**Hand-over after the customer visit: welding arm for laser heads**

The customer builds laser welding cells for sheet-metal and frame shops. Their cells need a floor-standing six-axis robot arm that carries a fibre-laser head along a seam. We would sell about 300 a year.

What they need:
- Payload 25 kg, with its centre up to 100 mm in front of the tool face and 100 mm off its axis, held anywhere in reach.
- Reach 1900 mm, from the turning axis at the base to the wrist centre.
- At least 300° of turn at the base. The wrist must bend 90° both ways.
- At least 180°/s on the first four axes and 300°/s on the last two.
- Return to a taught point within 0.1 mm.
- No more than 250 kg, for the cell builder's hoist.
- Supply at the arm: 8 kVA, 220 V. The control cabinet is a separate job, and its floor cables must unplug at the base.
- Indoors, up to 40 °C, in welding dust.
- It must know its position after a two-week shutdown, without a homing run.
- Leads must be renewable in sections, without taking joints apart.
- ISO 10218-1 applies.

Fixed interfaces:
- Floor plate: four M16 on a 312 mm square.
- Head adaptor: 25 mm spigot; eight equal places on an 80 mm circle, seven for M5 and one for a 5 mm pin.
- Two 10 mm process lines run up the outside of the arm and need holding.

Price: middle of the market. Cost matters, but a cell that misses its seam costs them more.

We have the usual robot builder's shop: machining, sheet metal, painting and assembly. Outside we can call on foundries, forges, moulders, extruders, gear cutters and the drive and bearing catalogues.

## Design

## What a 25 kg head does at full stretch

The links are 185 mm from axis 1 to axis 2, 807 mm to axis 3, then 205 mm up and 885 mm along to the wrist centre. Stretched out: 185 + 807 + √(205² + 885²) = 1900 mm.

The tool face lies 202 mm beyond the wrist centre, so the load's centre is 302 mm ahead and 100 mm aside, or 318 mm from axis 5. The head weighs 245 N.

- Axis 5: 245 × 0.318 = 78 N m, about 84 with the wrist's own weight.
- Axis 3: 245 × 1.23 = 300 N m, about 483 with the links.
- Axis 2: 245 × 2.03 = 500 N m, about 1190 with the links.

The links cost axis 2 more than the payload does. Mass beyond the elbow therefore decides materials and layout.

## Where the drives sit

| Choice | Taken | Alternative | Why it loses |
|---|---|---|---|
| Axis 3 | Drive at the elbow | Drive at the shoulder, with a parallel rod | Saves 15 kg × 9.81 × 0.81 m ≈ 120 N m on axis 2, but adds rod joints with play and sweeps the space of the process lines |
| Wrist | Two motors crosswise in the fork's root | Motors behind the elbow, nested shafts | Saves 3 kg × 9.81 × 0.7 m ≈ 21 N m, but fills the forearm's bore and adds long shafts that wind up |
| Axis 1 | Motor on the axis, cables round it | Hollow reducer, motor aside | Cables run straight, but it needs a larger reducer and another gear stage |
| Large links | Castings | Weldments | Jigs, stress relief and many seams for closed, curved shapes |

No balancer is fitted: axis 2's reducer has 1190 of its rated 1225 N m to hold. That rests on estimated weights; heavier castings would call for a balancer or a larger reducer.

## Six axes, need against capacity

An error of 0.1 mm at 1.9 m is 0.18 arcminutes, so play in the gearing matters more than encoder steps. A 17-bit encoder behind 121:1 resolves under 0.001 mm at that radius. Axes 1 to 3 get cycloidal reducers, which stand shock and carry the links on their own bearings. Axes 4 to 6 get lighter strain-wave reducers.

| Axis | Needed at rest, N m | Motor × ratio, before losses | Reducer rating | Speed from the motor |
|---|---|---|---|---|
| 1 | none | 9.5 × 121 = 1150 | 1225 | 223°/s |
| 2 | 1190 | 13 × 121 = 1573 | 1225 | 223°/s |
| 3 | 483 | 9.5 × 121 = 1150 | 490 | 223°/s |
| 4 | 84 | 1.27 × 80 × 44/28 = 160 | 118 | 286°/s |
| 5 | 84 | 1.27 × 100 = 127 | 87 | 360°/s |
| 6 | 25 | 1.27 × 50 = 64 | 39 | 720°/s |

A gearing loss of 20% still leaves each motor above the need; motor 2, the closest, gives 1573 × 0.8 = 1258 N m. At 25% it would give 1180 N m, just short. Acceleration draws on the peak ratings.

In acceleration the tightest link is the bearing in reducer 4. The head alone loads it with 245 × 0.96 = 235 N m, and with forearm and wrist it carries about 350 of the 580 N m allowed in service. The controller must share the rest: about 1.9 rad/s² when axes 1 to 3 accelerate together at full stretch.

## Iron behind the elbow, aluminium beyond it

The lower arm is a closed tube with 7 mm walls. At its narrowest, about 130 × 104 mm, axis 2's whole peak torque would give 3060 N m / 113 cm³ = 27 MPa. Stiffness governs, so it is ductile iron.

The forearm tube is 104 mm across with a 6 mm wall. At 580 N m it sees 580 / 42.8 cm³ = 14 MPa, where A356 endures at most about 60 in fatigue, so aluminium is enough, and each kilogram saved there is worth about 14 N m at axis 2.

At 300 a year, wooden patterns and sand moulds pay; die-casting tools do not.

| Pieces | Material | Process, and what it asks |
|---|---|---|
| Base | Cast iron | Sand cast, milled; 1.2° draft, 3 mm stock on machined faces |
| Turret, lower arm | Ductile iron | Sand cast round cores, milled |
| Elbow housing, forearm, wrist body, oval covers, turret box | Aluminium A356 | Sand cast, milled; the elbow housing is hardened to T6 before milling |
| Forearm ring, wrist ring, tool disc, support cap | Steel C45 | Turned, drilled, blackened |
| Cross and neck shafts | 42CrMo4 | Turned from pre-hardened bar, journals ground |
| Pulleys, bearing sleeve | Aluminium 6061-T6 | Turned; pulley grooves milled |
| Cable tube | 11SMnPb30 | Turned |
| Panel, hatch, brackets, guide, motor plates, retainer | S235 | Laser-cut flat, then drilled, tapped or milled where needed |
| Stop block, screw ring, pulley flanges | S355 | Laser-cut; stop block then drilled |
| Elbow covers, box lid | Aluminium 5052-H32 | Laser-cut; side cover then milled, drilled and tapped |
| Harness shelf | Acetal | Laser-cut, milled |
| Battery strap | Galvanised DX51D | Laser-cut, bent |
| Battery board | FR4 | Etched |
| Gaskets | Card | Die-cut |

Motors, reducers, belts, bearings, seals, bevel gears, connectors and screws are bought.

## A wrist that folds and stays shut

Motor 5 drives its reducer in the left cheek by belt. Motor 6 drives a cross shaft on axis 5, and 1:1 bevel gears turn the motion into reducer 6. Axis 5 therefore disturbs axis 6, which the controller corrects. The floor of the fork slopes away above and below, so the wrist can fold to −100° and +120°.

Reducer 5 alone locates the wrist. The support cap opposite floats in its bearing and is screwed tight once centred. A lip seal parts the bevel gears' grease from motor 6's belt, and gasketed covers keep welding dust out.

## Turning 340° without a hollow axis

Twelve leads, laced flat to 44 × 20 mm, roll as an upright loop in a well round the base's pedestal. The thickest leads, 12 mm, bend at about 85 mm radius, or 7 diameters. The loop runs on glide strips and a shelf.

The leads end at plugs in the turret box. A second set runs through the lower arm to plugs in the elbow. The wrist's leads pass through hollow axis 4. Two clamps on the lower arm and two on top of the forearm hold the process lines, which would otherwise hang free for some 1.2 m from the lower arm to the head. A blind M5 thread takes 14 mm and the forearm's wall has 6, so its clamps stand on cast pads. Pads, clamps and screws weigh 0.18 kg, or 1 N m on axis 3.

## When an axis runs too far

Axes 1 to 3 have buffers that stand 2.5 mm proud; then metal meets metal. On axis 1 the peak torque gives 2700 / 0.186 m ≈ 15 kN, taken by a plate in a pocket behind the base. Every motor has a brake.

## Building and servicing it

The harness goes into the open base, and the turret is lowered over it and bolted from below. The lower arm, elbow, and forearm with its wrist follow in turn, the last two preassembled. Leads are plugged in before the covers close.

Two lithium cells keep the encoders' count. They sit on a hatch held by two M4, and come out one at a time with the power on.

## Check against the brief

- Payload: to be tested. At rest the sums leave 3% in hand on axes 2 and 5 and 1% on axis 3, but the link weights are estimates, and motor 2 needs gearing of at least 1190 / 1573 = 76% efficiency.
- Reach: met, 1900 mm.
- Travel: met, 340° at the base, where 300° is asked; −100° and +120° at the wrist, where 90° is.
- Speed: not yet shown on axes 2 and 5 under full load; met on the others for one axis at a time, which is how axis speeds are rated, set to 211°/s or more on axes 1 to 4 and 352°/s or more on 5 and 6. Axis 2 is the slowest to get there: at full stretch each rad/s² adds 67 N m at reducer 4, which allows (580 − 350) / 67 = 3.4 rad/s², and reaching 180°/s and stopping takes 3.14² / 3.4 = 2.9 rad, or 166° of its 225°. Lifting there at 180°/s takes 1190 × 3.14 = 3.7 kW from a 2.7 kW motor, and axis 5 at 300°/s takes 84 × 5.24 = 440 W from a 400 W one, before losses: the motors' short-time curves must allow it, or larger motors are needed. Axes 1 to 3 starting together at full stretch have only 1.9 rad/s² and may have to stop before they reach 180°/s, which the customer must be told.
- Repeatability: to be tested.
- Mass: met, 210 kg of the 250 allowed.
- Supply: to be tested. The motors' ratings add up to 7.9 kW, so with losses the cabinet must keep them from peaking together.
- Dust and 40 °C: to be tested. The wrist motors may warm the closed forearm by some 30 K. In a 40 °C room that makes 70 °C, and servo motors are usually rated for 40 °C around them, so motors 5 and 6 need a derating that still holds the head, or a better path for their heat.
- Two-week shutdown: met; 0.3 mA × 336 h = 0.1 Ah, a small part of one cell's 2.4 Ah or so.
- Leads in sections: met for the lower arm and motors 1 to 3; missed for motors 4 to 6, which share plugs, and of which 5 and 6 have a grommet that is reached only with the forearm unbolted, and for the base harness, which needs the turret lifted off. The grommet needs a place that is reached with the forearm on and leaves the leads their full length to twist; the three motors' leads then come out as one section, if a trial shows that the plugs of motors 5 and 6 pass the 25 mm cable tube. The base's drum needs a covered opening at the harness clamps, and a trial renewal through it.
- ISO 10218-1: to be assessed with the cabinet, whose safety-rated limits must bound the axes, as the stops do not halt a full-speed run.
- Floor and tool interfaces: met, with four 18 mm holes for M16 on a 312 mm square; and a 25 mm bore, with seven M5 and a 5 mm pin hole on an 80 mm circle.
- Process lines: met along the lower arm and along the forearm, with two twin clamps on each; missed between them and over the last 0.5 m to the head, as the slack for axes 3 to 6 has still to be worked out.
- Unplugging at the base: met, by one connector on its rear panel.
- Price: not costed; quotes for castings and drives have to come first.

Two weak spots stay open: the stops bear drive torque but do not halt a full-speed run, and axes 4 to 6 have no stops of their own. Either the cabinet's safety-rated limits are proven on all six axes, or the stops must be strengthened and axes 4 to 6 given some.

A third is graver: the elbow's narrow wall beside the notch for the arm's head is its most stressed place, at an estimated 83 MPa, to be tested. Sand-cast A356 endures only about 60 MPa in fatigue, even in T6, and a crack there would drop the head. The housing is hardened to T6, but that wall must still be thickened until a new estimate lies well below 60 MPa, at some weight on axis 2. It lies between the notch and the opening through which motor 4 goes in, so both have to be drawn anew.

The model that follows has neither the thicker wall, nor the changes for the leads, nor the process lines' slack for axes 3 to 6. All three hold up its release.

design.py (build123d, millimetres) builds the pieces and their assembly, and ends with product, the parts list, where each made piece names the folder of its shop programs. Its other words: bodies: what moves as one, the first standing still; joins: how the copies of a body hold; joints: a tree, each at 0 in the pose drawn; stops: copies that meet at the end of a range; couples: gears, screws, belts and cables; cables: drawn only; order: each copy with the way it comes from, and how far; show: about six seconds of the product at work; stands: false if it is held, hung or bolted down; mounted: what a wall, door or bench holds; yearly: how many are made in a year; spec: the ratings, loads, sizes and flows of such a product; drives: what moves each axis; tools: tool points with their payload; unit: two parts of one bought reducer or screw. Part 1 of 5:

FILE: design.py
"""Six-axis laser welding arm: 25 kg payload, 1900 mm reach, 210 kg."""
import functools
import math
from collections import namedtuple

from build123d import *


# ---------------------------------------------------------------- axes
# In each link's frame X points forward, Y to the robot's left and Z up.
SHOULDER_X, SHOULDER_Z = 185, 438      # axis 2 from axis 1 and from the floor
ARM_LENGTH = 807                       # axis 2 to axis 3
ELBOW_RISE = 205                       # axis 3 to axis 4
WRIST_X = 885                          # axis 3 to the wrist centre
FLANGE_X = 202                         # wrist centre to the tool face
FRONT = -90                            # heading of the base's front
TURN, LEAN, DROOP, BEND = -47, -35, 9, 67
RANGE = {1: (-170, 170), 2: (-95, 130), 3: (-90, 85), 4: (-120, 120), 5: (-100, 120), 6: (-250, 250)}
STOP_2, STOP_3 = ((RANGE[k][0] - 2, RANGE[k][1] + 2) for k in (2, 3))      # where the buffers are met

BASE = Location()
TURRET = Rot(0, 0, FRONT + TURN)
ARM = TURRET * Pos(SHOULDER_X, 0, SHOULDER_Z) * Rot(0, LEAN, 0)
ELBOW = ARM * Pos(0, 0, ARM_LENGTH) * Rot(0, DROOP, 0)
FOREARM = ELBOW * Pos(0, 0, ELBOW_RISE)
WRIST = FOREARM * Pos(WRIST_X, 0, 0) * Rot(0, BEND, 0)

# ---------------------------------------------------------------- shop sizes
DRAFT = 1.2       # degrees, on all castings
STOCK = 3         # on cast faces that are machined
LEAD_IN = 0.5     # chamfer at seats and spigots
PITCH = {3: 0.5, 4: 0.7, 5: 0.8, 6: 1.0, 8: 1.25, 10: 1.5, 12: 1.75, 32: 1.5}
TAP_DRILL = {3: 2.5, 4: 3.3, 5: 4.2, 6: 5.0, 8: 6.8, 10: 8.5, 12: 10.2, 32: 30.5}
CLEAR = {3: 3.4, 4: 4.5, 5: 5.5, 6: 6.6, 8: 9, 10: 11, 12: 13.5}
CAP_HEAD = {3: (5.5, 2.5), 4: (7, 3), 5: (8.5, 4), 6: (10, 5), 8: (13, 6), 10: (16, 8), 12: (18, 10)}   # ISO 4762: head, key
SLOPE = math.tan(math.radians(DRAFT))
ADD, CUT, KEEP, APART = Mode.ADD, Mode.SUBTRACT, Mode.INTERSECT, Mode.PRIVATE


# ---------------------------------------------------------------- features
# A feature lies along "X", "Y" or "Z"; its outline is drawn in the two other coordinates, in their order.
def level(axis, at):
    return {"X": Plane.YZ.offset(at), "Y": Plane.XZ.offset(-at), "Z": Plane.XY.offset(at)}[axis]


def spot(axis, uv, at):
    return Vector({"X": (at, uv[0], uv[1]), "Y": (uv[0], at, uv[1]), "Z": (uv[0], uv[1], at)}[axis])


def way(axis, sign=1):
    return spot(axis, (0, 0), math.copysign(1, sign))


def polar(r, angle, centre=(0, 0)):
    return centre[0] + r * math.cos(math.radians(angle)), centre[1] + r * math.sin(math.radians(angle))


def circle_of(count, d, first=0, centre=(0, 0)):
    return [polar(d / 2, first + 360 * k / count, centre) for k in range(count)]


def swung(p, angle):
    """A point or circle in a link's side view, turned forward about the origin."""
    return (*polar(math.hypot(*p[:2]), math.degrees(math.atan2(p[1], p[0])) - angle), *p[2:])


def tangents(circles):
    """The arcs (start, middle, end) of a band laid anticlockwise round circles (u, v, r); r < 0 is a hollow corner, 0 a sharp one."""
    normals = []
    for (u, v, r), (u2, v2, r2) in zip(circles, circles[1:] + circles[:1]):
        normals.append(math.degrees(math.atan2(v2 - v, u2 - u) - math.acos((r - r2) / math.hypot(u2 - u, v2 - v))))
    arcs = []
    for (u, v, r), a, b in zip(circles, normals[-1:] + normals, normals):
        sweep = (b - a) % 360 if r > 0 else -((a - b) % 360)
        arcs.append([polar(r, a + sweep * f, (u, v)) for f in (0, 0.5, 1)])
    return arcs


def outline(circles, grow=0):
    """The face inside that band."""
    if len(circles) == 1:
        return Face(Wire.make_circle(circles[0][2] + grow, Plane((*circles[0][:2], 0))))
    arcs, edges = tangents([(u, v, r + grow) for u, v, r in circles]), []
    for arc, after in zip(arcs, arcs[1:] + arcs[:1]):
        if math.dist(arc[0], arc[1]) > 1e-6:
            edges.append(Edge.make_three_point_arc(*arc))
        edges.append(Edge.make_line(arc[2], after[0]))
    return Face(Wire(edges))


def oblong(u0, u1, v0, v1, r=0):
    return [(u0 + r, v0 + r, r), (u1 - r, v0 + r, r), (u1 - r, v1 - r, r), (u0 + r, v1 - r, r)]


def sector(r0, r1, a0, a1, r):
    """Circles for a part of a ring; its corners, of radius r, are centred on the angles a0 and a1."""
    inner, outer = r0 + r + 0.1, r1 - r + 0.1
    return [(*polar(outer, a0), r), (0, 0, r1), (*polar(outer, a1), r), (*polar(inner, a1), r), (0, 0, -r0), (*polar(inner, a0), r)]


def corners(points):
    """Circles for an anticlockwise polygon of (u, v) or (u, v, corner radius)."""
    out = []
    for a, p, b in zip(points[-1:] + points, points, points[1:] + points[:1]):
        r = p[2] if len(p) > 2 else 0
        back, on = ((Vector(*q[:2]) - Vector(*p[:2])).normalized() for q in (a, b))
        c = Vector(*p[:2]) + (back + on) * (r / abs(on.cross(back).Z) if r else 0)
        out.append((c.X, c.Y, math.copysign(r, on.cross(back).Z)))
    return out


def prism(axis, circles, a, b, mode=ADD, grow=0):
    """An outline extruded from level a to level b."""
    return extrude(level(axis, a) * outline(circles, grow), abs(b - a), dir=way(axis, b - a), mode=mode)


def drafted(axis, circles, steps, mode=ADD):
    """An outline lofted through steps (level, how far it has grown there)."""
    return loft([level(axis, at) * outline(circles, grow) for at, grow in steps], ruled=True, mode=mode)


def parted(a, b, parting=0):
    """Steps from a to b that draw away from the parting."""
    return [(at, -SLOPE * abs(at - parting)) for at in ([a, parting, b] if a < parting < b else [a, b])]


def true_at(level, a, b, parting=0):
    """The same steps, with the outline's own size at that level."""
    return [(at, grow + SLOPE * abs(level - parting)) for at, grow in parted(a, b, parting)]


def turned(axis, profile, centre=(0, 0), mode=ADD):
    """A profile of (radius, level) or (radius, level, corner radius), revolved."""
    if sum(p[0] * q[1] - q[0] * p[1] for p, q in zip(profile, profile[1:] + profile[:1])) < 0:
        profile = profile[::-1]
    origin, out = spot(axis, centre, 0), spot(axis, (0, 1), 0)
    section = Plane(origin, out, out.cross(way(axis))) * outline(corners(profile))
    return revolve(section, Axis(origin, way(axis)), mode=mode)


def rod(axis, d, a, b, spots=((0, 0),), mode=ADD):
    """Round bosses or holes from level a to level b."""
    return extrude([level(axis, a) * outline([(*p, d / 2)]) for p in spots], abs(b - a), dir=way(axis, b - a), mode=mode)


def rim(part, axis, at):
    """The edges of a part that lie at one level."""
    return [e for e in part.edges() if all(abs((e @ t).dot(way(axis)) - at) < 1e-3 for t in (0, 0.4, 1))]


def blend(builder, r):
    """Rounds the edges that the last feature has made."""
    return fillet(builder.edges(Select.NEW), r)


def ridge(axis, a, b, pull, reach=400):
    """Keeps what lies between levels a and b; both faces draw away from the parting across the pull."""
    lean, along = reach * SLOPE, way(axis).cross(way(pull))
    face = outline(corners([(a, 0), (a + lean, -reach), (b - lean, -reach), (b, 0), (b - lean, reach), (a + lean, reach)]))
    return extrude(Plane(along * -1200, way(axis), along) * face, 2400, dir=along, mode=KEEP)


def flowing(rows, wall=0, mode=ADD):
    """A smooth body along X through rows (x, y0, y1, half height, fullness); 2 is an ellipse, 4 nearly square."""
    rates = [[(v - u) / (b[0] - a[0]) for u, v in zip(a, b)] for a, b in zip(rows, rows[1:])]
    slopes = [rates[0], *([2 * p * q / (p + q) if p * q > 0 else 0 for p, q in zip(a, b)] for a, b in zip(rates, rates[1:])), rates[-1]]
    sections, steps = [], 24
    for x in (rows[0][0] + (rows[-1][0] - rows[0][0]) * i / steps for i in range(steps + 1)):
        k = min(sum(r[0] <= x for r in rows), len(rows) - 1) - 1
        h = rows[k + 1][0] - rows[k][0]
        t = (x - rows[k][0]) / h
        _, y0, y1, high, n = ((1 + 2 * t) * (1 - t) ** 2 * a + t * (1 - t) ** 2 * h * p + t * t * (3 - 2 * t) * b + t * t * (t - 1) * h * q
                              for a, b, p, q in zip(rows[k], rows[k + 1], slopes[k], slopes[k + 1]))
        rays = [(c, s, (abs(c) ** n + abs(s) ** n) ** (-1 / n)) for c, s in circle_of(24, 2, 90)]
        points = [(x, (y0 + y1) / 2 + ((y1 - y0) / 2 - wall) * c * r, (high - wall) * s * r) for c, s, r in rays]
        sections.append(Face(Wire(Edge.make_spline(points, periodic=True, parameters=list(range(25))))))
    return loft(sections, mode=mode)


# A machined feature, from level "top" to level "end", on a piece rolled about X by "roll".
# kind: face or pocket (spots is its outline), bore, seat (H7, with a lead-in), drill, sink (flat-bottomed),
# ream (H7, with a lead-in) or tap (both blind), or tap through.
Cut = namedtuple("Cut", "name kind axis spots d top end roll", defaults=[0])
CENTRE = [(0, 0)]
TAP_RUN_OUT = 3   # pitches drilled past a blind thread
POINT = math.tan(math.radians(20))   # length of a 140 degree drill point, to its radius


def cutters(c):
    """What a cut takes away."""
    if c.kind in ("face", "pocket"):
        return [prism(c.axis, c.spots, c.top, c.end, APART).rotate(Axis.X, c.roll)]
    down, r = math.copysign(1, c.end - c.top), c.d / 2
    profile = [(0, c.top), (r, c.top), (r, c.end), (0, c.end)]
    if c.kind == "tap":
        core, floor = TAP_DRILL[c.d] / 2, c.end + down * TAP_RUN_OUT * PITCH[c.d]
        profile[3:] = [(core, c.end), (core, floor), (0, floor + down * core * POINT)]
    if c.kind == "ream":
        profile[2:] = [(r, c.end + down), (0, c.end + down * (1 + r * POINT))]
    if c.kind in ("seat", "ream"):
        profile[1:2] = [(r + LEAD_IN, c.top), (r, c.top + down * LEAD_IN)]
    tool = turned(c.axis, profile, mode=APART).solid()
    return [tool.moved(Rot(c.roll, 0, 0) * Pos(spot(c.axis, p, 0))) for p in c.spots]


def machine(cuts):
    """Faces and bores first, then the holes."""
    for holes in (False, True):
        tools = [tool for c in cuts if (c.kind not in ("face", "pocket", "bore", "seat")) == holes for tool in cutters(c)]
        if tools:
            add(tools, mode=CUT)


def disc(d, centre=(0, 0)):
    return [(*centre, d / 2)]


def shifted(spots, by):
    return [(u + by[0], v + by[1]) for u, v in spots]


def mirrored(spots):
    return [(u, side * v) for u, v in spots for side in (1, -1)]


# Mastering: a 5 mm pin goes through both links of axis 3 at 0 degrees and of axis 5 at 90; at 0 degrees a 5 mm gauge plate
# drops into the slots of both links of axes 1, 2 and 4, and into the wrist ring's slot and the tool face's pin hole on axis 6.
ZERO_PIN = 5


def zero_slot(axis, floor, angle, top, end, length=7):
    """Open toward angle, from its round end about floor"""
    return Cut("zero slot", "pocket", axis, [(*floor, ZERO_PIN / 2), (*polar(length, angle, floor), ZERO_PIN / 2)], 0, top, end)


def casting(form, room, cuts):
    with BuildPart() as p:
        add(form)
        add(room, mode=CUT)
        machine(cuts)
    return p.part


# ---------------------------------------------------------------- sizes of the bought drives
PLAY = 0.05       # a side, between the running parts of a bought unit
SLIP = 0.02       # a side, off a spigot or shaft that slides into an H7 bore
JOURNAL_GRIP, HOUSING_GRIP = 0.01, 0.03      # on the diameter, where a bearing's ring is pressed: m5 on a shaft; P7 in aluminium, which still grips 40 K warmer
RUBBER_GRIP = 0.3                            # on the diameter of seals and grommets

# Cycloidal reducers: z = 0 is the face of the case flange that lies on the housing, the output is toward +z.
Cycloid = namedtuple("Cycloid", "flange_d flange spigot_d spigot body_d body hub_d face circle screw out_screw out_circles")
LARGE = Cycloid(222, 15, 190, 22, 186, 40, 160, 44, 206, 8, 10, (128, 90))    # axes 1 and 2
SMALL = Cycloid(164, 24, 134, 18, 136, 44, 112, 48, 150, 6, 8, (84, 54))      # axis 3
CYCLOID_RATIO = 121
CASE_SCREWS, CASE_THREAD = 16, 18
DOWEL, DOWEL_IN = 6, 8   # the pins that clock the links, and how deep they sit on each side
# On axes 1 to 3 the hub centres the link, and a diamond pin clocks it: its two lands bear along the screw circle, and it is free toward the hub
DIAMOND_LAND, DIAMOND_WAIST = 1.2, 4.6
HUB_SEAT = 3      # depth of the recess that centres an output hub
GREASE_PORT = polar(18, 30)     # grease goes in at the output face, through the reducer, and out at a plug on the motor's side


def case_spots(unit, centre=(0, 0)):
    return circle_of(CASE_SCREWS, unit.circle, 0, centre)


def output_spots(unit, centre=(0, 0)):
    """Three groups of five, between the crank shafts."""
    rows = zip(unit.out_circles, ((-21, 0, 21), (-17, 17)))
    return [polar(d / 2, group + a, centre) for d, angles in rows for group in (90, 210, 330) for a in angles]


def dowel_spot(unit, centre=(0, 0)):
    return [polar(unit.out_circles[0] / 2, 270, centre)]


# 130 frame servo motors: z = 0 is the flange, the shaft points to +z, the leads leave toward +x.
FRAME, FRAME_FLANGE, FRAME_PILOT, FRAME_CIRCLE = 130, 13, 110, 145
SHAFT_D, SHAFT_ROOT, SHAFT_END, SHAFT_KEY = 22, 6, 55, 6
LONG_MOTOR, SHORT_MOTOR = 200, 180     # axis 2; axes 1 and 3
CAP_D, CAP, REAR_PLATE = 78, 36, 22
TIE_SPOTS = circle_of(4, 128, -30)
CAP_SPOTS = circle_of(4, 90, 45)
FLANGE_SCREW = (-32, -FRAME_FLANGE / 2)      # one small screw in each edge of the flange
LID, LID_X, LID_SCREWS = 42, 78, 32    # terminal box
GLAND_BLOCK_X, GLAND_BLOCK_Z = 48, 15
INPUT_D, INPUT_WEB, PINION_D = 36, 65, 22
SEAL_D, SEAL, SEAL_DEPTH = 52, 7, 14   # lip seal on the input gear


def frame_spots(centre=(0, 0)):
    return circle_of(4, FRAME_CIRCLE, 45, centre)


def lid_z(length):
    return CAP + REAR_PLATE + LID / 2 - 6 - length


def motor_seat(name, axis, centre, face, down):
    """Pilot, lip seal bore and threads for a 130 frame motor."""
    return [Cut(f"{name} pilot", "seat", axis, [centre], FRAME_PILOT, face, face + down * SHAFT_ROOT),
            Cut(f"{name} seal bore", "seat", axis, [centre], SEAL_D, face + down * SHAFT_ROOT, face + down * SEAL_DEPTH),
            Cut(f"{name} shaft way", "bore", axis, [centre], SEAL_D - 8, face + down * SEAL_DEPTH, face + down * 26),
            Cut(f"{name} threads", "tap", axis, frame_spots(centre), 8, face, face + down * 19)]


def case_seat(name, unit, axis, centre, face):
    """Bore and threads for a cycloidal reducer that lies against a face from below or from the right."""
    return [Cut(f"{name} bore", "seat", axis, [centre], unit.spigot_d, face, face + unit.spigot + 1),
            Cut(f"{name} threads", "tap", axis, case_spots(unit, centre), unit.screw, face, face + CASE_THREAD)]


# 60 frame servo motors of axes 4 to 6, on their plates, with HTD 5M belts
MINI, MINI_LENGTH, MINI_FLANGE, MINI_PILOT, MINI_SHAFT = 60, 114, 6, 50, 30
MINI_SPOTS = circle_of(4, 70, 45)
STUB_D, KEY, KEY_LENGTH = 14, 5, 10    # every pulley but the hollow one, and every bevel gear, sits on 14 mm with a 5 mm key
PLATE, TRAVEL = 5, 1.5                 # plates and brackets; how far a motor plate slides each way, to slacken its belt and to take it up
BELT_PITCH, BELT_WIDTH, BELT_BACK, PITCH_LINE = 5, 12, 1.7, 0.57
BELT_TOOTH, GROOVE_ROOT, GROOVE_DEPTH, GROOVE_TIP, GROOVE_FLARE = 3, 1.6, 2.2, 0.48, 6      # HTD 5M: the groove's radii, and each flank's angle
PULLEY_TEETH, HOLLOW_TEETH = 28, 44
PULLEY_Z, PULLEY_RIM, PULLEY_FACE, PULLEY_RIM_D = 6, 2, 13, 50
PULLEY_TOP = PULLEY_Z + PULLEY_RIM + PULLEY_FACE
BELT_Z = PULLEY_Z + PULLEY_RIM + (PULLEY_FACE - BELT_WIDTH) / 2
MOTOR_BACK, PULLEY_HUB = 2, 30         # a motor's flange lies so far behind its pulley's z = 0; the hub runs on to the end of the shaft


def tip_radius(teeth):
    return round(teeth * BELT_PITCH / (2 * math.pi) - PITCH_LINE, 2)


# Strain-wave reducers: z = 0 is the flange's seat, the output is toward +z.
Wave = namedtuple("Wave", "flange_d flange spigot_d rear body_d body hub_d face circle screws out_circle out_screws ratio cup_r first", defaults=[0])
WAVE_4 = Wave(142, (0, 14), 118, -10, 122, 32, 104, 36, 132, 12, 84, 12, 80, 41, 15)  # size 32, hollow
WAVE_5 = Wave(107, (-10, 0), 70, -14, 86, 16, 64, 24, 96, 10, 48, 8, 100, 28)         # size 25
WAVE_6 = Wave(104, (0, 10), 67, -5, 84, 43, 62, 47, 94, 10, 42, 8, 50, 29)            # size 25
HOLLOW_BORE, HOLLOW_HUB, HOLLOW_END, HOLLOW_PILOT = 36, 54, -29, 64
HOLLOW_SPOTS = circle_of(6, 45)


def wave_spots(unit, centre=(0, 0)):
    return circle_of(unit.screws, unit.circle, unit.first, centre)


def wave_output_spots(unit):
    return circle_of(unit.out_screws, unit.out_circle)


# ---------------------------------------------------------------- base
FOOT, FOOT_HEIGHT, FOOT_CORNER, ANCHOR_SQUARE, ANCHOR_D = 356, 27, 20, 312, 18
DRUM_R, DRUM_TOP, DRUM_WALL = 170, 197, 10
WELL_FLOOR, WELL_WALL = 18, (DRUM_R - DRUM_WALL, DRUM_R - DRUM_WALL - 4)      # the well round the pedestal: its outer wall at the floor and at the top
# The harness rolls in the well as an upright loop between two clamps. Its lower run lies on the floor; its upper run lies under a guide that turns with the turret,
WELL_R, BAND = 125, (44, 20)                     # the flat harness: radius of its middle, its width and thickness
FLOOR_CLAMP, GUIDE_CLAMP = 0, 105                # degrees round the base, and round the turret
BAND_FOOT, BAND_Z, BAND_FRAME, BAND_SCREWS = 3, 16, 3, [(0, 13), (0, -13)]      # a clamp: its foot, the height of the band's middle, its frame
SHELF_Z, SHELF, SHELF_R, SHELF_EDGE, SHELF_SUNK = 171, 8, (96, 153), 4, 4
SHELF_SLEEVE_D, SHELF_COLLAR = 7, (10, 1)        # the screws tighten on flanged steel sleeves that stand on the posts, so that no acetal creeps under them
SHELF_SLEEVE = SHELF - SHELF_SUNK + SHELF_COLLAR[1]
SHELF_ANGLE, SHELF_HALF, SHELF_POSTS, SHELF_POST_R = 58, 58, (-42, 0, 42), 108      # its middle, in degrees round the base; its ends and its posts from there
SHELF_SPOTS, SHELF_HOLES = ([polar(SHELF_POST_R, middle + a) for a in SHELF_POSTS] for middle in (SHELF_ANGLE, 0))
STRIP, STRIP_Z, STRIP_ARC, STRIP_ANGLES = 1, (48, 192), 70, (130, 202, 274)
ZERO_1_R, ZERO_1_ANGLE = 172.5, 66
PEDESTAL_R, PEDESTAL_TOP, PEDESTAL_ROOF, PEDESTAL_EYE = 90, DRUM_TOP + HUB_SEAT, 177, 52
PANEL_Y, PANEL_HALF, PANEL_Z = 177, 85, (32, 156)   # connector panel behind the drum
PANEL_SPOTS = [(side * 77, z) for side in (1, -1) for z in (40, 94, 148)]
STOP_FOOT, STOP_SPOTS = 70, [(x, 176) for x in (-54, -22, 22, 54)]     # the stop block of axis 1 lies in a pocket behind the drum
FOOT_DOWELS = [(160, 110), (-160, -110)]         # 10 H7 in the underside: the robot goes back to its place on the floor
HOSE_AT, HOSE_Y = (0, 9), PANEL_Y + 7            # the grease hose of reducer 1 ends behind the foot
BASE_EARTH, BASE_EARTH_Y = (-61, 110), 150       # earth screw behind the panel
DRAIN_Z, DRAIN_R = 39, 169.9
ANCHOR_SPOTS = mirrored([(ANCHOR_SQUARE / 2,) * 2, (-ANCHOR_SQUARE / 2, ANCHOR_SQUARE / 2)])
BASE_CUTS = [
    Cut("foot", "face", "Z", oblong(-190, 190, -190, 190, 10), 0, -STOCK, 0),
    Cut("output screw seats", "sink", "Z", output_spots(LARGE), 17.5, PEDESTAL_ROOF - 6, PEDESTAL_ROOF),
    Cut("floor dowel holes", "ream", "Z", FOOT_DOWELS, 10, 0, 14),
    Cut("pedestal top", "face", "Z", disc(200), 0, PEDESTAL_TOP + STOCK, PEDESTAL_TOP),
    Cut("output hub seat", "seat", "Z", CENTRE, LARGE.hub_d, PEDESTAL_TOP, DRUM_TOP),
    Cut("output screw holes", "drill", "Z", output_spots(LARGE), CLEAR[LARGE.out_screw], DRUM_TOP, PEDESTAL_ROOF),
    Cut("dowel hole", "ream", "Z", dowel_spot(LARGE), DOWEL, DRUM_TOP, DRUM_TOP - DOWEL_IN - 1),
    Cut("shelf seats", "sink", "Z", SHELF_SPOTS, 20, SHELF_Z + STOCK, SHELF_Z),
    Cut("shelf threads", "tap", "Z", SHELF_SPOTS, 5, SHELF_Z, SHELF_Z - 9),
    zero_slot("Z", polar(ZERO_1_R, ZERO_1_ANGLE), ZERO_1_ANGLE, DRUM_TOP, DRUM_TOP - 6),
    Cut("anchor holes", "drill", "Z", ANCHOR_SPOTS, ANCHOR_D, 0, FOOT_HEIGHT),
    Cut("panel face", "face", "Y", oblong(-105, 105, FOOT_HEIGHT + 2, PANEL_Z[1] + 0.5, 10), 0, PANEL_Y + 8, PANEL_Y),
    Cut("stop pocket", "pocket", "Y", oblong(-STOP_FOOT - 0.2, STOP_FOOT + 0.2, 140, 215, 10), 0, PANEL_Y + 8, PANEL_Y),
    Cut("panel window", "pocket", "Y", oblong(-68, 68, 44, 146, 12), 0, PANEL_Y, PANEL_Y - 16),
    Cut("panel threads", "tap", "Y", PANEL_SPOTS, 5, PANEL_Y, PANEL_Y - 10),
    Cut("stop threads", "tap through", "Y", STOP_SPOTS, 12, PANEL_Y, PANEL_Y - 33),
    Cut("earth seat", "pocket", "Y", oblong(-67.5, -48, 100, 134, 6), 0, BASE_EARTH_Y + STOCK, BASE_EARTH_Y),
    Cut("earth thread", "tap", "Y", [BASE_EARTH], 4, BASE_EARTH_Y, BASE_EARTH_Y - 7),
    Cut("hose union thread", "tap through", "Y", [HOSE_AT], 12, HOSE_Y, HOSE_Y - 14),
    Cut("hose way", "drill", "Y", [HOSE_AT], TAP_DRILL[12], HOSE_Y - 14, PEDESTAL_R - 8),
]
DRAIN_CUTS = [Cut("drain", "tap through", axis, [(0, DRAIN_Z)], 6, -DRAIN_R, DRUM_WALL + 2 - DRUM_R) for axis in "XY"]


def band_spots(angle):
    """The screws of a harness clamp that stands at that angle."""
    return [polar(along, angle + 90, polar(WELL_R, angle)) for _, along in BAND_SCREWS]


FLOOR_CUTS = [Cut("harness clamp threads", "tap", "Z", band_spots(FLOOR_CLAMP), 4, WELL_FLOOR, WELL_FLOOR - 8.5)]


@functools.cache
def base_form():
    top = DRUM_R - (DRUM_TOP - FOOT_HEIGHT) * SLOPE
    with BuildPart() as p:
        drafted("Z", oblong(-FOOT / 2, FOOT / 2, -FOOT / 2, FOOT / 2, FOOT_CORNER), parted(-STOCK, FOOT_HEIGHT, -STOCK))
        fillet(rim(p, "Z", FOOT_HEIGHT), 3)
        turned("Z", [(0, 20), (DRUM_R + 4, 20), (DRUM_R + 4, FOOT_HEIGHT), (DRUM_R, FOOT_HEIGHT, 3), (top, DRUM_TOP), (PEDESTAL_R, DRUM_TOP),
                     (PEDESTAL_R - 0.2, PEDESTAL_TOP + STOCK), (0, PEDESTAL_TOP + STOCK)])
        drafted("Z", oblong(-PANEL_HALF - 7, PANEL_HALF + 7, 110, PANEL_Y + 6.5, 6), parted(-STOCK, DRUM_TOP, -STOCK))
    return p.part


@functools.cache
def base_well():
    low, high = WELL_WALL
    with BuildPart() as p:
        turned("Z", [(PEDESTAL_R + 4, WELL_FLOOR, 8), (low, WELL_FLOOR, 8), (high, DRUM_TOP), (high - 0.5, DRUM_TOP + 30), (PEDESTAL_R, DRUM_TOP + 30), (PEDESTAL_R, DRUM_TOP)])
        prism("Y", oblong(-70, 70, 42, 148, 12), 120, PANEL_Y - 12)
        prism("Y", oblong(-80, -55, 104, 128, 4), BASE_EARTH_Y - 13, BASE_EARTH_Y + STOCK, CUT)
        for angle, at in zip(SHELF_POSTS, SHELF_SPOTS):
            prism("Z", [(*polar(PEDESTAL_R - 4, SHELF_ANGLE + angle), 6), (*at, 6)], SHELF_Z - 15, SHELF_Z - 3, CUT)
        rod("Z", 14, SHELF_Z - 17, SHELF_Z + STOCK, SHELF_SPOTS, CUT)
    return p.part


@functools.cache
def base_pedestal():
    """The hollow through which the reducer's output screws go in"""
    return turned("Z", [(0, -33), (PEDESTAL_R - 7, -33), (PEDESTAL_R - 6, -STOCK), (PEDESTAL_R - 11, PEDESTAL_ROOF - 3, 4), (PEDESTAL_EYE / 2, PEDESTAL_ROOF - 3, 4),
                        (PEDESTAL_EYE / 2 - 1, PEDESTAL_TOP + STOCK + 1), (0, PEDESTAL_TOP + STOCK + 1)], mode=APART)


def base_room():
    return Compound([base_well(), base_pedestal()])


def make_base():
    return casting(base_form(), base_room(), BASE_CUTS + DRAIN_CUTS + FLOOR_CUTS)


# ---------------------------------------------------------------- end stops
# Each buffer stands 2.5 proud of the metal round it. It takes a slow touch; under a drive's peak torque it gives way, and metal lies flat on metal:
# 15 kN on 230 mm2 at axis 1, 24 kN on 210 mm2 at axis 2, 12 kN on 420 mm2 at axis 3.
BUFFER, BASE_BUFFER, BUFFER_PROUD = (16, 14, 10), (18, 24, 8), 2.5      # polyurethane, on axes 2 and 3 and on axis 1
BUFFER_POCKET, BUFFER_SUNK = (19, 16), BUFFER[2] - BUFFER_PROUD         # the pocket takes the whole of the squeezed buffer
LUG_ANGLE, LUG_HALF, LUG_Z, LUG_Y, LUG_BUFFER_Y = 15, 21, (115, 139), -90, -104      # stop lug of axis 2, so far ahead of the arm's centre line
STOP_HALF = 14                                                          # the post of axis 1 holds the buffers; the turret's lug ends on the wider step at its root
STEP_HALF = STOP_HALF + BASE_BUFFER[2] - BUFFER_PROUD
OVERRUN = {1: 0.8, 2: 1.2, 3: 1.5}                                      # degrees from the buffer's touch to the metal


def stop_face(end, back, z, r=0):
    """A corner of the turret's rear (0) or front (1) stop: so far behind the face that the lug meets, and so far out."""
    side = 2 * end - 1
    u, v = swung((side * (LUG_HALF + back), z), STOP_2[end] + side * OVERRUN[2] + LUG_ANGLE)
    return SHOULDER_X + u, SHOULDER_Z + v, r


# ---------------------------------------------------------------- turret
SKIRT_R, SKIRT_Z, SKIRT_TOP, DECK_Z, LOW_DECK_Z, TURRET_WALL = 174, 199, 298, 314, 283, 10
SHOULDER = (SHOULDER_X, SHOULDER_Z)
RING_R, RING_Y, RECESS_R = 119, -75, 107
HUB_R, REDUCER_1_Z = 116, DRUM_TOP + LARGE.face
MOTOR_1_Z, MOTOR_2_Y, PAD_HALF = 385, 48, 68
TURRET_SIDE = [(-55, 270, 15), (140, 240, 15), (203, 285, -33), (*SHOULDER, RING_R), (-55, 378, 15)]
TURRET_PLAN = [(-90, -90), (320, -90), (320, 16), (185, 37, 300), (95, 64, 200), (40, 82, 120), (-90, 83)]
SKIRT_BORE, SKIRT_SEAL, FELT_GRIP = 332, 8, 2       # a felt ring on the drum wipes here, and keeps dust out of the well
HARNESS_WAY, TERMINAL = 40, (-138, 0)               # the hole under the plug block, which holds the harness's grommet
BOX_SPOTS = mirrored([(-90, 38), (-148, 47)])
TERMINAL_SPOTS = [(0, -33), (0, 33)]
GUIDE_Z, GUIDE_R, GUIDE_ANGLES, GUIDE_POSTS = 216, (96, 157), (-112, 122), (-105, -30, 45, 115)      # the harness guide hangs under four bosses in the skirt
GUIDE_SPOTS = [polar(150, a) for a in GUIDE_POSTS]
BRACKET_X, BRACKET_Z = -25, 288
BRACKET_SPOTS = [(BRACKET_X, -108), (BRACKET_X, -138)]
GREASE_2 = (SHOULDER_X + 18, SHOULDER_Z + 82)
GREASE_2_Y = 24
# The robot is lifted on three slings, axis 2 at -30 and axis 3 at 85 degrees: 0.5 t shackles (jaw 11.9, pin 7.9) in the two ears, which are 10 thick at their holes,
# and a swivel eye M12 (base 34 at most, shank 21) on the shoulder's crown, whose sling is doubled round the forearm.
EAR_X, EAR_HOLE = (-85, -73), (171, 262)
EYE, EYE_Z, EYE_SEAT, EYE_THREAD = (SHOULDER_X, -26), 553, 36, 24
SIDE_BOSS, SIDE_BOSS_Y, SIDE_THREAD = (36, 259), 173, 18                # a spare M12 for the process lines
ZERO_2_X = 34
# The stops of axis 2 are cast on, and lead the blow into the deck: a post behind the reducer
STOP_Y, STRUT_Y = -116, -66
STOP_POST = [stop_face(0, 0, 114, 2), stop_face(0, 0, 140, 2), stop_face(0, 14, 140, 6), (52, 385, 20), (52, LOW_DECK_Z - 6, 2), (67, LOW_DECK_Z - 6, 2), (67, 410, 20)]
STOP_STRUT = [stop_face(1, 0, 137, 2), stop_face(1, 0, 114, 2), (SHOULDER_X + 20, 321, 60), (SHOULDER_X - 25, 321, 20), (102, LOW_DECK_Z - 6, 2), (122, 258, 2), (164, 297, 15), (218, 297, 20)]
TURRET_CUTS = [
    Cut("skirt rim", "face", "Z", disc(2 * SKIRT_R + 10), 0, SKIRT_Z - 6, SKIRT_Z),
    Cut("skirt bore", "seat", "Z", CENTRE, SKIRT_BORE, SKIRT_Z, SKIRT_Z + SKIRT_SEAL),
    zero_slot("Z", polar(ZERO_1_R, ZERO_1_ANGLE - FRONT), ZERO_1_ANGLE - FRONT, SKIRT_Z, SKIRT_Z + 6),
    Cut("harness guide seats", "sink", "Z", GUIDE_SPOTS, 20, GUIDE_Z - STOCK, GUIDE_Z),
    Cut("harness guide threads", "tap", "Z", GUIDE_SPOTS, 5, GUIDE_Z, GUIDE_Z + 10.5),
    Cut("reducer 1 face", "pocket", "Z", disc(2 * HUB_R + 6), 0, REDUCER_1_Z - STOCK, REDUCER_1_Z),
    *case_seat("reducer 1", LARGE, "Z", (0, 0), REDUCER_1_Z),
    Cut("motor 1 face", "pocket", "Z", oblong(-85, 65, -65, 65, 18), 0, MOTOR_1_Z + 6, MOTOR_1_Z),
    *motor_seat("motor 1", "Z", (0, 0), MOTOR_1_Z, -1),
    Cut("box face", "pocket", "Z", oblong(-185, -73, -92, 92, 10), 0, DECK_Z + STOCK + 2, DECK_Z),
    Cut("harness way", "seat", "Z", [TERMINAL], HARNESS_WAY, DECK_Z, DECK_Z - 22),
    Cut("box threads", "tap", "Z", BOX_SPOTS, 5, DECK_Z, DECK_Z - 8),
    Cut("plug block threads", "tap", "Z", shifted(TERMINAL_SPOTS, TERMINAL), 4, DECK_Z, DECK_Z - 8.2),
    Cut("lifting eye seat", "pocket", "Z", disc(EYE_SEAT, EYE), 0, EYE_Z + 5, EYE_Z),
    Cut("lifting eye thread", "tap", "Z", [EYE], 12, EYE_Z, EYE_Z - EYE_THREAD),
    Cut("bracket pad", "pocket", "Z", oblong(BRACKET_X - 24, BRACKET_X + 24, -170, -94, 10), 0, BRACKET_Z + STOCK + 2, BRACKET_Z),
    Cut("bracket threads", "tap", "Z", BRACKET_SPOTS, 6, BRACKET_Z, BRACKET_Z - 9),
    Cut("reducer 2 face", "pocket", "Y", disc(LARGE.flange_d + 4, SHOULDER), 0, RING_Y - STOCK, RING_Y),
    *case_seat("reducer 2", LARGE, "Y", SHOULDER, RING_Y),
    zero_slot("Y", (SHOULDER_X + ZERO_2_X, SHOULDER_Z + 109), 90, RING_Y - STOCK, RING_Y + 8),
    Cut("motor 2 face", "pocket", "Y", disc(190, SHOULDER), 0, MOTOR_2_Y + 16, MOTOR_2_Y),
    *motor_seat("motor 2", "Y", SHOULDER, MOTOR_2_Y, -1),
    Cut("grease seat", "sink", "Y", [GREASE_2], 12, GREASE_2_Y + 2, GREASE_2_Y),
    Cut("grease way", "tap through", "Y", [GREASE_2], 6, GREASE_2_Y, GREASE_2_Y - 12),
    Cut("grease passage", "drill", "Y", [GREASE_2], TAP_DRILL[6], GREASE_2_Y - 12, -12),
    Cut("side boss seat", "sink", "Y", [SIDE_BOSS], 25, SIDE_BOSS_Y + 3, SIDE_BOSS_Y),
    Cut("side boss thread", "tap through", "Y", [SIDE_BOSS], 12, SIDE_BOSS_Y, SIDE_BOSS_Y - SIDE_THREAD),
    Cut("shackle holes", "drill", "X", [(side * EAR_HOLE[0], EAR_HOLE[1]) for side in (1, -1)], 8.5, EAR_X[0] - 2, EAR_X[1] + 2),
]
CHAMBER_HALF = 65
TURRET_GREASE_CUTS = [Cut("grease 1 out", "tap through", "Y", [(0, 335)], 6, 82.5, CHAMBER_HALF - 0.5)]


@functools.cache
def motor_1_pocket():
    with BuildPart() as p:
        drafted("Y", corners([(-110, MOTOR_1_Z + STOCK, 4), (PAD_HALF + 2, MOTOR_1_Z + STOCK, 4), (PAD_HALF + 2, 468, 20), (104, 526, 20), (104, 585, 4), (-110, 585, 4)]), parted(-PAD_HALF, PAD_HALF))
        prism("Z", corners([(-120, -PAD_HALF), (PAD_HALF - 8, -PAD_HALF, 20), (110, -42), (110, 42), (PAD_HALF - 8, PAD_HALF, 20), (-120, PAD_HALF)]), 370, 600, KEEP)
    return p.part


@functools.cache
def turret_form():
    with BuildPart() as head:
        drafted("Y", TURRET_SIDE, parted(RING_Y - STOCK, 85))
        prism("Z", corners(TURRET_PLAN), 200, 600, KEEP)
        blend(head, 4)
    with BuildPart() as box_pad:
        drafted("Y", oblong(-180, -60, 285, DECK_Z + STOCK + 1.5, 4), parted(-78, 80))
        rod("Z", 2 * SKIRT_R - 4, 280, 330, mode=KEEP)
    with BuildPart() as lug:      # meets the base's buffers at 170 degrees each way; its flanks flare a little, to lie flat on the stop block
        drafted("Y", corners([(165, SKIRT_Z + 1, 2), (195, SKIRT_Z + 1, 3), (195, 254, 5), (165, 278, 2)]), parted(-15, 15))
        flank = [swung((r, -STEP_HALF), RANGE[1][1] + OVERRUN[1] - 180) for r in (200, 155)]
        prism("Z", corners(flank + [(x, -y) for x, y in flank[::-1]]), SKIRT_Z, 280, KEEP)
    with BuildPart() as p:
        turned("Z", [(0, SKIRT_Z - 8), (SKIRT_R, SKIRT_Z - 8), (SKIRT_R, SKIRT_TOP, 8), (150, DECK_Z - 4, 20), (0, DECK_Z + 2)])
        prism("X", corners([(-200, LOW_DECK_Z - 2), (RING_Y - 1, LOW_DECK_Z + 1, 8), (RING_Y - 1, 330), (-200, 330)]), -200, 200, CUT)   # the arm sweeps over the low deck
        ridge("Z", SKIRT_Z - 6, 400, "Y")
        add(head.part)
        fillet([e for e in p.edges(Select.NEW) if (e @ 0.5).Y > RING_Y + 15], 6)
        drafted("Y", disc(2 * RECESS_R, SHOULDER), [(2, -8), (5, -3), (10, -1.5), (90, 1)], CUT)
        blend(p, 3)
        add(box_pad.part)
        drafted("Y", oblong(SHOULDER_X - PAD_HALF, SHOULDER_X + PAD_HALF, SHOULDER_Z - PAD_HALF, SHOULDER_Z + PAD_HALF, 22), [(0, 1.2), (MOTOR_2_Y + STOCK, 0)])
        drafted("Y", [(GREASE_2[0], GREASE_2[1] - 20, 9), (GREASE_2[0], GREASE_2[1] + 22, 9)], parted(0, GREASE_2_Y + 1))
        add(lug.part)
        drafted("Y", oblong(BRACKET_X - 15, BRACKET_X + 15, 270, BRACKET_Z + STOCK + 1.5, 4), parted(-152, -70, -70))
        for side in (1, -1):
            drafted("Y", oblong(*EAR_X, EAR_HOLE[1] - 16, EAR_HOLE[1] + 14, 5), [(side * 130, 0), (side * 175, -1), (side * 183, -3)])
        drafted("Y", disc(23, SIDE_BOSS), [(SIDE_BOSS_Y - 20, 1), (SIDE_BOSS_Y + 2, 0)])
        drafted("Y", corners(STOP_POST), true_at(LUG_BUFFER_Y, STOP_Y, RING_Y, RING_Y))
        drafted("Y", corners(STOP_STRUT), true_at(LUG_BUFFER_Y, STOP_Y, STRUT_Y, STRUT_Y))
    return p.part


@functools.cache
def turret_room():
    inside, roof, seat = SKIRT_R - TURRET_WALL, DECK_Z - 12, REDUCER_1_Z - STOCK
    bore = LARGE.spigot_d / 2 - STOCK
    with BuildPart() as p:
        turned("Z", [(0, 160), (inside, 160), (inside, SKIRT_TOP - 6, 6), (148, roof - 2, 10), (HUB_R, roof, 6), (HUB_R, seat), (bore, seat), (bore, roof, 6), (0, roof)])
        prism("X", corners([(-200, LOW_DECK_Z - 12), (RING_Y + 9, LOW_DECK_Z - 9, 12), (RING_Y + 9, 330), (-200, 330)]), -200, 200, CUT)
        for angle, at in zip(GUIDE_POSTS, GUIDE_SPOTS):
            prism("Z", [(*at, 4.5), (*polar(SKIRT_R, angle), 4.5)], GUIDE_Z + 2, GUIDE_Z + 16, CUT)
        rod("Z", 13, GUIDE_Z - STOCK, GUIDE_Z + 18, GUIDE_SPOTS, CUT)
        rod("Y", 28, SIDE_BOSS_Y - SIDE_THREAD, SKIRT_R, [SIDE_BOSS], CUT)
        drafted("Z", oblong(-58, 62, -CHAMBER_HALF, CHAMBER_HALF, 20), [(roof - 10, 0), (MOTOR_1_Z - 34, 0), (MOTOR_1_Z - 28, -6)])
        for hollow, left in (([(52, roof + 10, 8), (124, roof + 10, 4), (124, 334, 4), (108, 346, 60), (88, 372, 8), (64, 372, 6), (52, 340, 8)], 44), ([(132, roof - 12, 4), (161, roof - 12, 4), (161, 321, 4), (132, 331, 4)], 30)):
            drafted("Y", corners(hollow), [(RING_Y + 8, -3), (RING_Y + 11, 0), (left - 3, 0), (left, -3)])       # hollows under the shoulder
        turned("Z", [(0, roof), (54, roof), (54, MOTOR_1_Z - 22, 6), (19, MOTOR_1_Z - 22), (19, MOTOR_1_Z + 10), (0, MOTOR_1_Z + 10)])
        add(motor_1_pocket())
        turned("Y", [(0, RING_Y - 33), (bore - 1, RING_Y - 33), (bore, RING_Y - STOCK), (bore, RING_Y + 27, 4), (RECESS_R - 1, RING_Y + 36, 6), (RECESS_R - 1, -9, 6), (56, -9, 5),
                     (56, MOTOR_2_Y - 22, 6), (19, MOTOR_2_Y - 22), (19, MOTOR_2_Y + STOCK), (18, MOTOR_2_Y + 28), (0, MOTOR_2_Y + 28)], SHOULDER)
        prism("Z", oblong(EYE[0] - 12, EYE[0] + 12, EYE[1] - 12, 0, 10), EYE_Z - EYE_THREAD - 12, EYE_Z, CUT)      # boss under the lifting eye
    return p.part


def make_turret():
    return casting(turret_form(), turret_room(), TURRET_CUTS + TURRET_GREASE_CUTS)


# ---------------------------------------------------------------- lower arm
ARM_WALL, ARM_EDGE = 7, 10
ARM_CROWN = [(6, 0.1), (16, 0.4), (55, 1.8), (110, 5)]       # x, and how far the broad faces have fallen there: they draw from the parting
ARM_ROWS = [(-110, -122, -180), (0, -128, -205), (150, -139, -234), (300, -144, -248), (400, -142, -249), (500, -135, -242),
            (600, -126, -230), (700, -115, -210), (807, -104, -181), (890, -99, -154)]    # z, inner face, outer face
ARM_WAIST = [(150, 86), (300, 74), (450, 68), (600, 65), (700, 66)]                        # z, half width
ARM_FOOT_R, ARM_HEAD_R = 100, 69
ELBOW_AT = (0, ARM_LENGTH)
LEG_Y = -42
HUB_2_Y, HUB_3_Y = RING_Y - LARGE.face, LEG_Y - SMALL.face
FLOOR_2_Y, FLOOR_3_Y = HUB_2_Y - 18, HUB_3_Y - 22
POCKETS = [([(0, -3, 77), (0, 22, 70)], FLOOR_2_Y - 2), ([(0, ARM_LENGTH - 24, 52), (*ELBOW_AT, 53)], FLOOR_3_Y - 2)]

CLAMP_PADS = [(180, -244, -1), (645, -228, 1)]     # z, face, and the way in which the bracket's bar lies from it
CLAMP_SCREWS, CLAMP_WALL = 32, 18
HOLDER_SUNK = 8                                    # under each bracket a screw of its own draws a conduit holder against the inside
BUFFER_Z, BUFFER_Y, BUFFER_X, BLOCK_Y = 701, -62, 27, -48      # stop block of axis 3: the floor of its buffers' pockets, and its end
BLOCK_HALF = BUFFER_X + BUFFER_SUNK
ROUND_PAD = (72, 96)                               # beside the stop lug of axis 2
EAR = (-10, -97)                                   # zero pin of axis 3, from that axis
ARM_EARTH = (-30, 18)                              # earth screw in the lower pocket
ARM_GREASE_CUTS = [Cut("grease inlet", "tap through", "Y", shifted([GREASE_PORT], at), 6, floor - 2, hub) for at, floor, hub in (((0, 0), FLOOR_2_Y, HUB_2_Y), (ELBOW_AT, FLOOR_3_Y, HUB_3_Y))]
ARM_CUTS = [
    Cut("shoulder face", "face", "Y", disc(2 * ARM_FOOT_R - 2), 0, HUB_2_Y + HUB_SEAT + 5, HUB_2_Y + HUB_SEAT),
    Cut("elbow face", "face", "Y", disc(2 * ARM_HEAD_R + 2, ELBOW_AT), 0, HUB_3_Y + HUB_SEAT + 5, HUB_3_Y + HUB_SEAT),
    Cut("shoulder hub seat", "seat", "Y", CENTRE, LARGE.hub_d, HUB_2_Y + HUB_SEAT, HUB_2_Y),
    Cut("elbow hub seat", "seat", "Y", [ELBOW_AT], SMALL.hub_d, HUB_3_Y + HUB_SEAT, HUB_3_Y),
    Cut("shoulder screw holes", "drill", "Y", output_spots(LARGE), CLEAR[LARGE.out_screw], HUB_2_Y, FLOOR_2_Y - 3),
    Cut("elbow screw holes", "drill", "Y", output_spots(SMALL, ELBOW_AT), CLEAR[SMALL.out_screw], HUB_3_Y, FLOOR_3_Y - 3),
    Cut("shoulder dowel hole", "ream", "Y", dowel_spot(LARGE), DOWEL, HUB_2_Y, HUB_2_Y - DOWEL_IN - 1),
    Cut("elbow dowel hole", "ream", "Y", dowel_spot(SMALL, ELBOW_AT), DOWEL, HUB_3_Y, HUB_3_Y - DOWEL_IN - 1),
    Cut("shoulder screw seats", "sink", "Y", output_spots(LARGE), 17.5, FLOOR_2_Y - 6, FLOOR_2_Y),
    Cut("elbow screw seats", "sink", "Y", output_spots(SMALL, ELBOW_AT), 14, FLOOR_3_Y - 6, FLOOR_3_Y),
    *[Cut("clamp pad", "face", "Y", oblong(-40, 40, z - 22, z + 22, 10), 0, y - 4, y) for z, y, _ in CLAMP_PADS],
    *[Cut("clamp threads", "tap", "Y", [(side * CLAMP_SCREWS / 2, z) for side in (1, -1)], 6, y, y + 11) for z, y, _ in CLAMP_PADS],
    *[Cut("holder screw seat", "sink", "Y", [(0, z)], 11, y, y + HOLDER_SUNK) for z, y, _ in CLAMP_PADS],
    *[Cut("holder screw hole", "drill", "Y", [(0, z)], CLEAR[6], y + HOLDER_SUNK, y + CLAMP_WALL) for z, y, _ in CLAMP_PADS],
    Cut("earth seat", "pocket", "Y", [(*ARM_EARTH, 7), (ARM_EARTH[0], ARM_EARTH[1] + 8, 7)], 0, FLOOR_2_Y - 3, FLOOR_2_Y),
    Cut("earth thread", "tap", "Y", [ARM_EARTH], 4, FLOOR_2_Y, FLOOR_2_Y + 7),
    zero_slot("Y", (ZERO_2_X, LUG_Z[0] + 6), 90, LUG_Y, LUG_Y - 4, 18),
    Cut("zero pin hole", "ream", "Y", shifted([EAR], ELBOW_AT), ZERO_PIN, BLOCK_Y, BLOCK_Y - 10),
    *ARM_GREASE_CUTS,
]


def arm_body(wall, edge):
    """The bowed beam, or the room in it: its front view is lofted with crowned faces, and cut to its side view."""
    with BuildPart() as p:
        sections = []
        for z, inner, outer in ARM_ROWS:
            a, b = outer + wall, inner - wall
            crown = [(-x, sag) for x, sag in ARM_CROWN[::-1]] + [(0, 0)] + ARM_CROWN
            crown = crown[::len(ARM_CROWN)] if wall else crown
            edges = [Edge.make_spline([(x, y + side * sag, z) for x, sag in crown], parameters=[x for x, _ in crown]) for y, side in ((a, 1), (b, -1))]
            sections.append(Face(Wire(edges + [Edge.make_line(*(e @ t for e in edges)) for t in (0, 1)])))
        loft(sections)
        with BuildSketch(level("Y", 0)):
            with BuildLine():
                a, b = polar(ARM_FOOT_R - wall, 5), polar(ARM_HEAD_R - wall, -2, ELBOW_AT)
                mirror(Spline(a, *[(w - wall, z) for z, w in ARM_WAIST], b, tangents=[polar(1, 95), polar(1, 88)]), Plane.YZ)
                ThreePointArc(a, (0, wall - ARM_FOOT_R), (-a[0], a[1]))
                ThreePointArc(b, (0, ARM_LENGTH + ARM_HEAD_R - wall), (-b[0], b[1]))
            make_face()
        extrude(amount=300, mode=KEEP)
        fillet([e for e in p.edges() if abs((e % 0.5).Y) < 0.9], edge)
    return p.part


def stop_ends(y, z, half):
    """Both ends of a stop lean as the drafted faces that they meet, and each has a cast pocket for its buffer"""
    wide, high = (v / 2 for v in BUFFER_POCKET)
    drafted("Y", oblong(-half, half, z - 50, z + 50, 2), true_at(y, y - 70, y + 20, y - 70), KEEP)
    for side in (1, -1):
        drafted("X", oblong(y - wide, y + wide, z - high, z + high, 2), [(side * (half - BUFFER_SUNK), 0), (side * (half + 1), 0.3)], CUT)


@functools.cache
def arm_form():
    with BuildPart() as lug:
        prism("X", corners([(-142, LUG_Z[0] - 9), (-120, LUG_Z[0], 10), (LUG_Y, LUG_Z[0], 3), (LUG_Y, LUG_Z[1], 3), (-120, LUG_Z[1], 10), (-142, LUG_Z[1] + 10)]), -LUG_HALF - 2, LUG_HALF + 2)
        stop_ends(LUG_BUFFER_Y, sum(LUG_Z) / 2, LUG_HALF)
    with BuildPart() as block:
        drafted("X", corners([(-124, BUFFER_Z - 31, 3), (-92, BUFFER_Z - 16, 8), (BLOCK_Y, BUFFER_Z - 15, 3), (BLOCK_Y, BUFFER_Z + 16, 3), (-122, BUFFER_Z + 17, 3)]), parted(-BLOCK_HALF - 2, BLOCK_HALF + 2))
        stop_ends(BUFFER_Y, BUFFER_Z, BLOCK_HALF)
    bosses = [Rot(0, LUG_ANGLE, 0) * lug.part, block.part]
    for centre, r, hub in (((0, 0), ARM_FOOT_R - 5, HUB_2_Y), (ELBOW_AT, ARM_HEAD_R - 3, HUB_3_Y)):
        with BuildPart() as boss:
            rod("Y", 2 * r, hub - 36, hub + 12, [centre])
            ridge("Y", -300, hub + HUB_SEAT + 5, "X")
        bosses.append(boss.part)
    with BuildPart() as p:
        add(arm_body(0, ARM_EDGE))
        add(bosses)
        drafted("Y", disc(24, ROUND_PAD), [(-141, 2), (-131, 0)])
        drafted("X", disc(25, (-121, ARM_LENGTH)), parted(-ARM_HEAD_R - 1.5, ARM_HEAD_R + 1.5))                                 # round pads beside the elbow
        for z, y, _ in CLAMP_PADS:
            drafted("X", oblong(y - STOCK - 0.5, y + 12, z - 15, z + 15, 3), parted(-28, 28))
    return p.part


@functools.cache
def arm_room():
    with BuildPart() as p:
        add(arm_body(ARM_WALL, 5))
        for (circles, floor), centre, r in zip(POCKETS, ((0, 0), ELBOW_AT), (ARM_FOOT_R + 2, ARM_HEAD_R + 2)):
            drafted("Y", disc(2 * r, centre), [(floor, 0), (floor + 20, 25)], CUT)
            prism("Y", circles, floor - ARM_WALL, floor - 130)      # opens the outer wall alone: the inner one runs into the hub at its full thickness
        prism("Y", oblong(2, 66, 94, LUG_Z[1] + 18, 10), -130, -151, CUT)      # the wall is thicker behind the lug
        for z, y, side in CLAMP_PADS:
            prism("Y", oblong(-25, 25, z - 12, z + 12, 4), y, y + CLAMP_WALL, CUT)
            prism("Y", oblong(-20, 20, z - side * 14 - 3, z - side * 14 + 3, 2), y, y + CLAMP_WALL + 5, CUT)      # the holder is pushed in against this ledge
    return p.part


def make_lower_arm():
    return casting(arm_form(), arm_room(), ARM_CUTS)


# ---------------------------------------------------------------- elbow housing
AXIS_4 = (0, ELBOW_RISE)
ELBOW_WALL, ELBOW_REAR, ELBOW_FRONT, ELBOW_SIDE, ELBOW_BEVEL = 7, 35, 188, -103, 13
ELBOW_FLOOR = ELBOW_FRONT - 9
NOSE_D, NOSE_X, REDUCER_4_X = 162, 238, 203
LEG_R, MOTOR_3_Y = 92, 57
LEG_SIDE = [(0, 0, LEG_R), (165, 92, 10)]
EAR_Y = -29
STOP_LUG, STOP_LUG_Y = [(0, -81, 2), (0, -122, 3), (17, -122, 4), (23, -65, 2)], -74      # from the face of the block that it meets
SLOT_AT, SLOT_ANGLE, SLOT_LENGTH, SLOT_WIDTH = (124, 7, 16), -34.5, 96, 24
BELT_4_ANGLE, BELT_4_CENTRES, MOTOR_4_X = -36, 121.8, 150          # belt 425-5M
MOTOR_4 = polar(BELT_4_CENTRES, BELT_4_ANGLE, AXIS_4)
ELBOW_PLATE, ELBOW_PLATE_THREAD = 8, 13                            # motor 4 overhangs its plate, which rings well above the motor's 100 turns a second
PLATE_4_X = MOTOR_4_X + ELBOW_PLATE
ELBOW_PLATE_SLOTS = mirrored([(56, 43), (73, 43)])                 # from the motor, along and across the belt, which clears the cast bosses by 5.5
PLATE_4_SPOTS = [polar(v, BELT_4_ANGLE + 270, polar(u, BELT_4_ANGLE + 180, MOTOR_4)) for u, v in ELBOW_PLATE_SLOTS]
REAR_COVER = [(109, 129, 50), (0, 206, 77)]
REAR_KEEL_SPOT = (8, 124)                                          # on the cover's lower edge, away from the narrow wall between the opening and the arm's notch
REAR_SPOTS = [polar(r - 5, a, (u, v)) for (u, v, r), angles in zip(REAR_COVER, ((-100, -35, 30), (55, 115, 175))) for a in angles] + [REAR_KEEL_SPOT]
NOTCH_R = 9                                                        # in the root of the notch that clears the arm's head
SIDE_CORNERS = [(80, 88, 16), (184, 88, 18), (184, 270, 18), (38, 270, 18), (38, 150, 18)]
SIDE_LAND, SIDE_WINDOW_R = 15, (20, 10, 25, 25, 20)                # the cast window under the side cover; its tightest corner passes the plug block
SIDE_COVER = corners(SIDE_CORNERS)
SIDE_WINDOW = corners([(x, z, SIDE_LAND + r) for (x, z, _), r in zip(SIDE_CORNERS, SIDE_WINDOW_R)])
SIDE_SPOTS = [(173, 259), (177, 172), (173, 99), (86, 96), (46, 155), (49, 259)]
SIDE_GLAND = (138, 133)
NOSE_PLUGS = [(196, 180), (222, 76), (222, 104), (229, 247)]       # blanked spare threads: x, and degrees about axis 4 from the top toward the right
GREASE_3_Y, CHAMBER_3_R = 12, 76
ELBOW_GREASE_CUTS = [Cut("grease 3 out", "tap through", "X", [(GREASE_3_Y, 0)], 6, -LEG_R, 0.5 - CHAMBER_3_R)]
ZERO_4_ANGLE = 67.5
ZERO_4 = polar(NOSE_D / 2 - 0.5, ZERO_4_ANGLE)
ELBOW_CUTS = [
    Cut("reducer 3 face", "face", "Y", disc(SMALL.flange_d + 4), 0, LEG_Y - STOCK, LEG_Y),
    *case_seat("reducer 3", SMALL, "Y", (0, 0), LEG_Y),
    Cut("zero pin hole", "ream", "Y", [EAR], ZERO_PIN, LEG_Y, EAR_Y + 1),
    Cut("side face", "face", "Y", oblong(15, 205, 70, 290, 10), 0, ELBOW_SIDE - STOCK, ELBOW_SIDE),
    Cut("side threads", "tap", "Y", SIDE_SPOTS, 4, ELBOW_SIDE, ELBOW_SIDE + 8),
    Cut("motor 3 face", "pocket", "Y", oblong(-66, 66, -66, 66, 18), 0, MOTOR_3_Y + 11, MOTOR_3_Y),
    *motor_seat("motor 3", "Y", (0, 0), MOTOR_3_Y, -1),
    Cut("nose", "face", "X", disc(NOSE_D + 8, AXIS_4), 0, NOSE_X + 5, NOSE_X),
    Cut("reducer 4 room", "bore", "X", [AXIS_4], WAVE_4.flange_d + 2, NOSE_X, REDUCER_4_X),
    Cut("reducer 4 bore", "seat", "X", [AXIS_4], WAVE_4.spigot_d, REDUCER_4_X, REDUCER_4_X + WAVE_4.rear - 1),
    Cut("reducer 4 threads", "tap", "X", wave_spots(WAVE_4, AXIS_4), 5, REDUCER_4_X, REDUCER_4_X - 13),
    zero_slot("X", *shifted([ZERO_4], AXIS_4), ZERO_4_ANGLE, NOSE_X, NOSE_X - 8),
    Cut("rear face", "pocket", "X", oblong(-120, 175, LEG_R + 2.5, 300, 10), 0, ELBOW_REAR - 6, ELBOW_REAR),
    Cut("lobe's rear face", "pocket", "X", oblong(MOTOR_3_Y + STOCK + 0.5, 175, 55, 115, 10), 0, ELBOW_REAR - 6, ELBOW_REAR),
    Cut("rear opening", "pocket", "X", [(u, v, r - 10) for u, v, r in REAR_COVER], 0, ELBOW_REAR, ELBOW_REAR + 17),
    Cut("rear threads", "tap", "X", REAR_SPOTS, 4, ELBOW_REAR, ELBOW_REAR + 8),
    Cut("room for the end of motor 4's shaft", "sink", "X", [MOTOR_4], PULLEY_HUB + 8, ELBOW_FLOOR, MOTOR_4_X + MINI_SHAFT + 1.5),
    Cut("motor 4 plate seats", "sink", "X", PLATE_4_SPOTS, 16, PLATE_4_X - STOCK, PLATE_4_X),
]
ELBOW_PLATE_CUTS = [Cut("motor 4 plate threads", "tap", "X", PLATE_4_SPOTS, 5, PLATE_4_X, PLATE_4_X + ELBOW_PLATE_THREAD)]


def elbow_body(rear, front, wall):
    """The housing round axis 4, with the lobe that holds motor 4; keel and lobe swell toward the rear."""
    def section(x, grow):
        back = max(ELBOW_FRONT - ELBOW_BEVEL - x, 0) / 147
        circles = [(-125, 106, 20), (0, 104 - 7 * back, 30), (94 + 12 * back, 131 - 5 * back, 54 + 2 * back), (*AXIS_4, NOSE_D / 2 + 2), (-125, 252, 20)]
        return level("X", x) * outline(circles, grow - wall)
    return loft([section(rear, 0), section(ELBOW_FRONT - ELBOW_BEVEL - wall / 2, 0), section(front, wall * 0.6 - ELBOW_BEVEL)], ruled=True)


def arm_clearance(wall):
    """The notch that clears the arm's head, or the wall behind it."""
    root = LEG_Y - 2 + wall
    with BuildPart() as notch:
        drafted("Y", corners([(0, 40, 10), (108, 40, 10), (0, 197, 10)]), [(root, wall), (-150, wall + 2.5)])
        fillet(rim(notch, "Y", root), NOTCH_R + wall)
    return add(notch.part, mode=CUT)
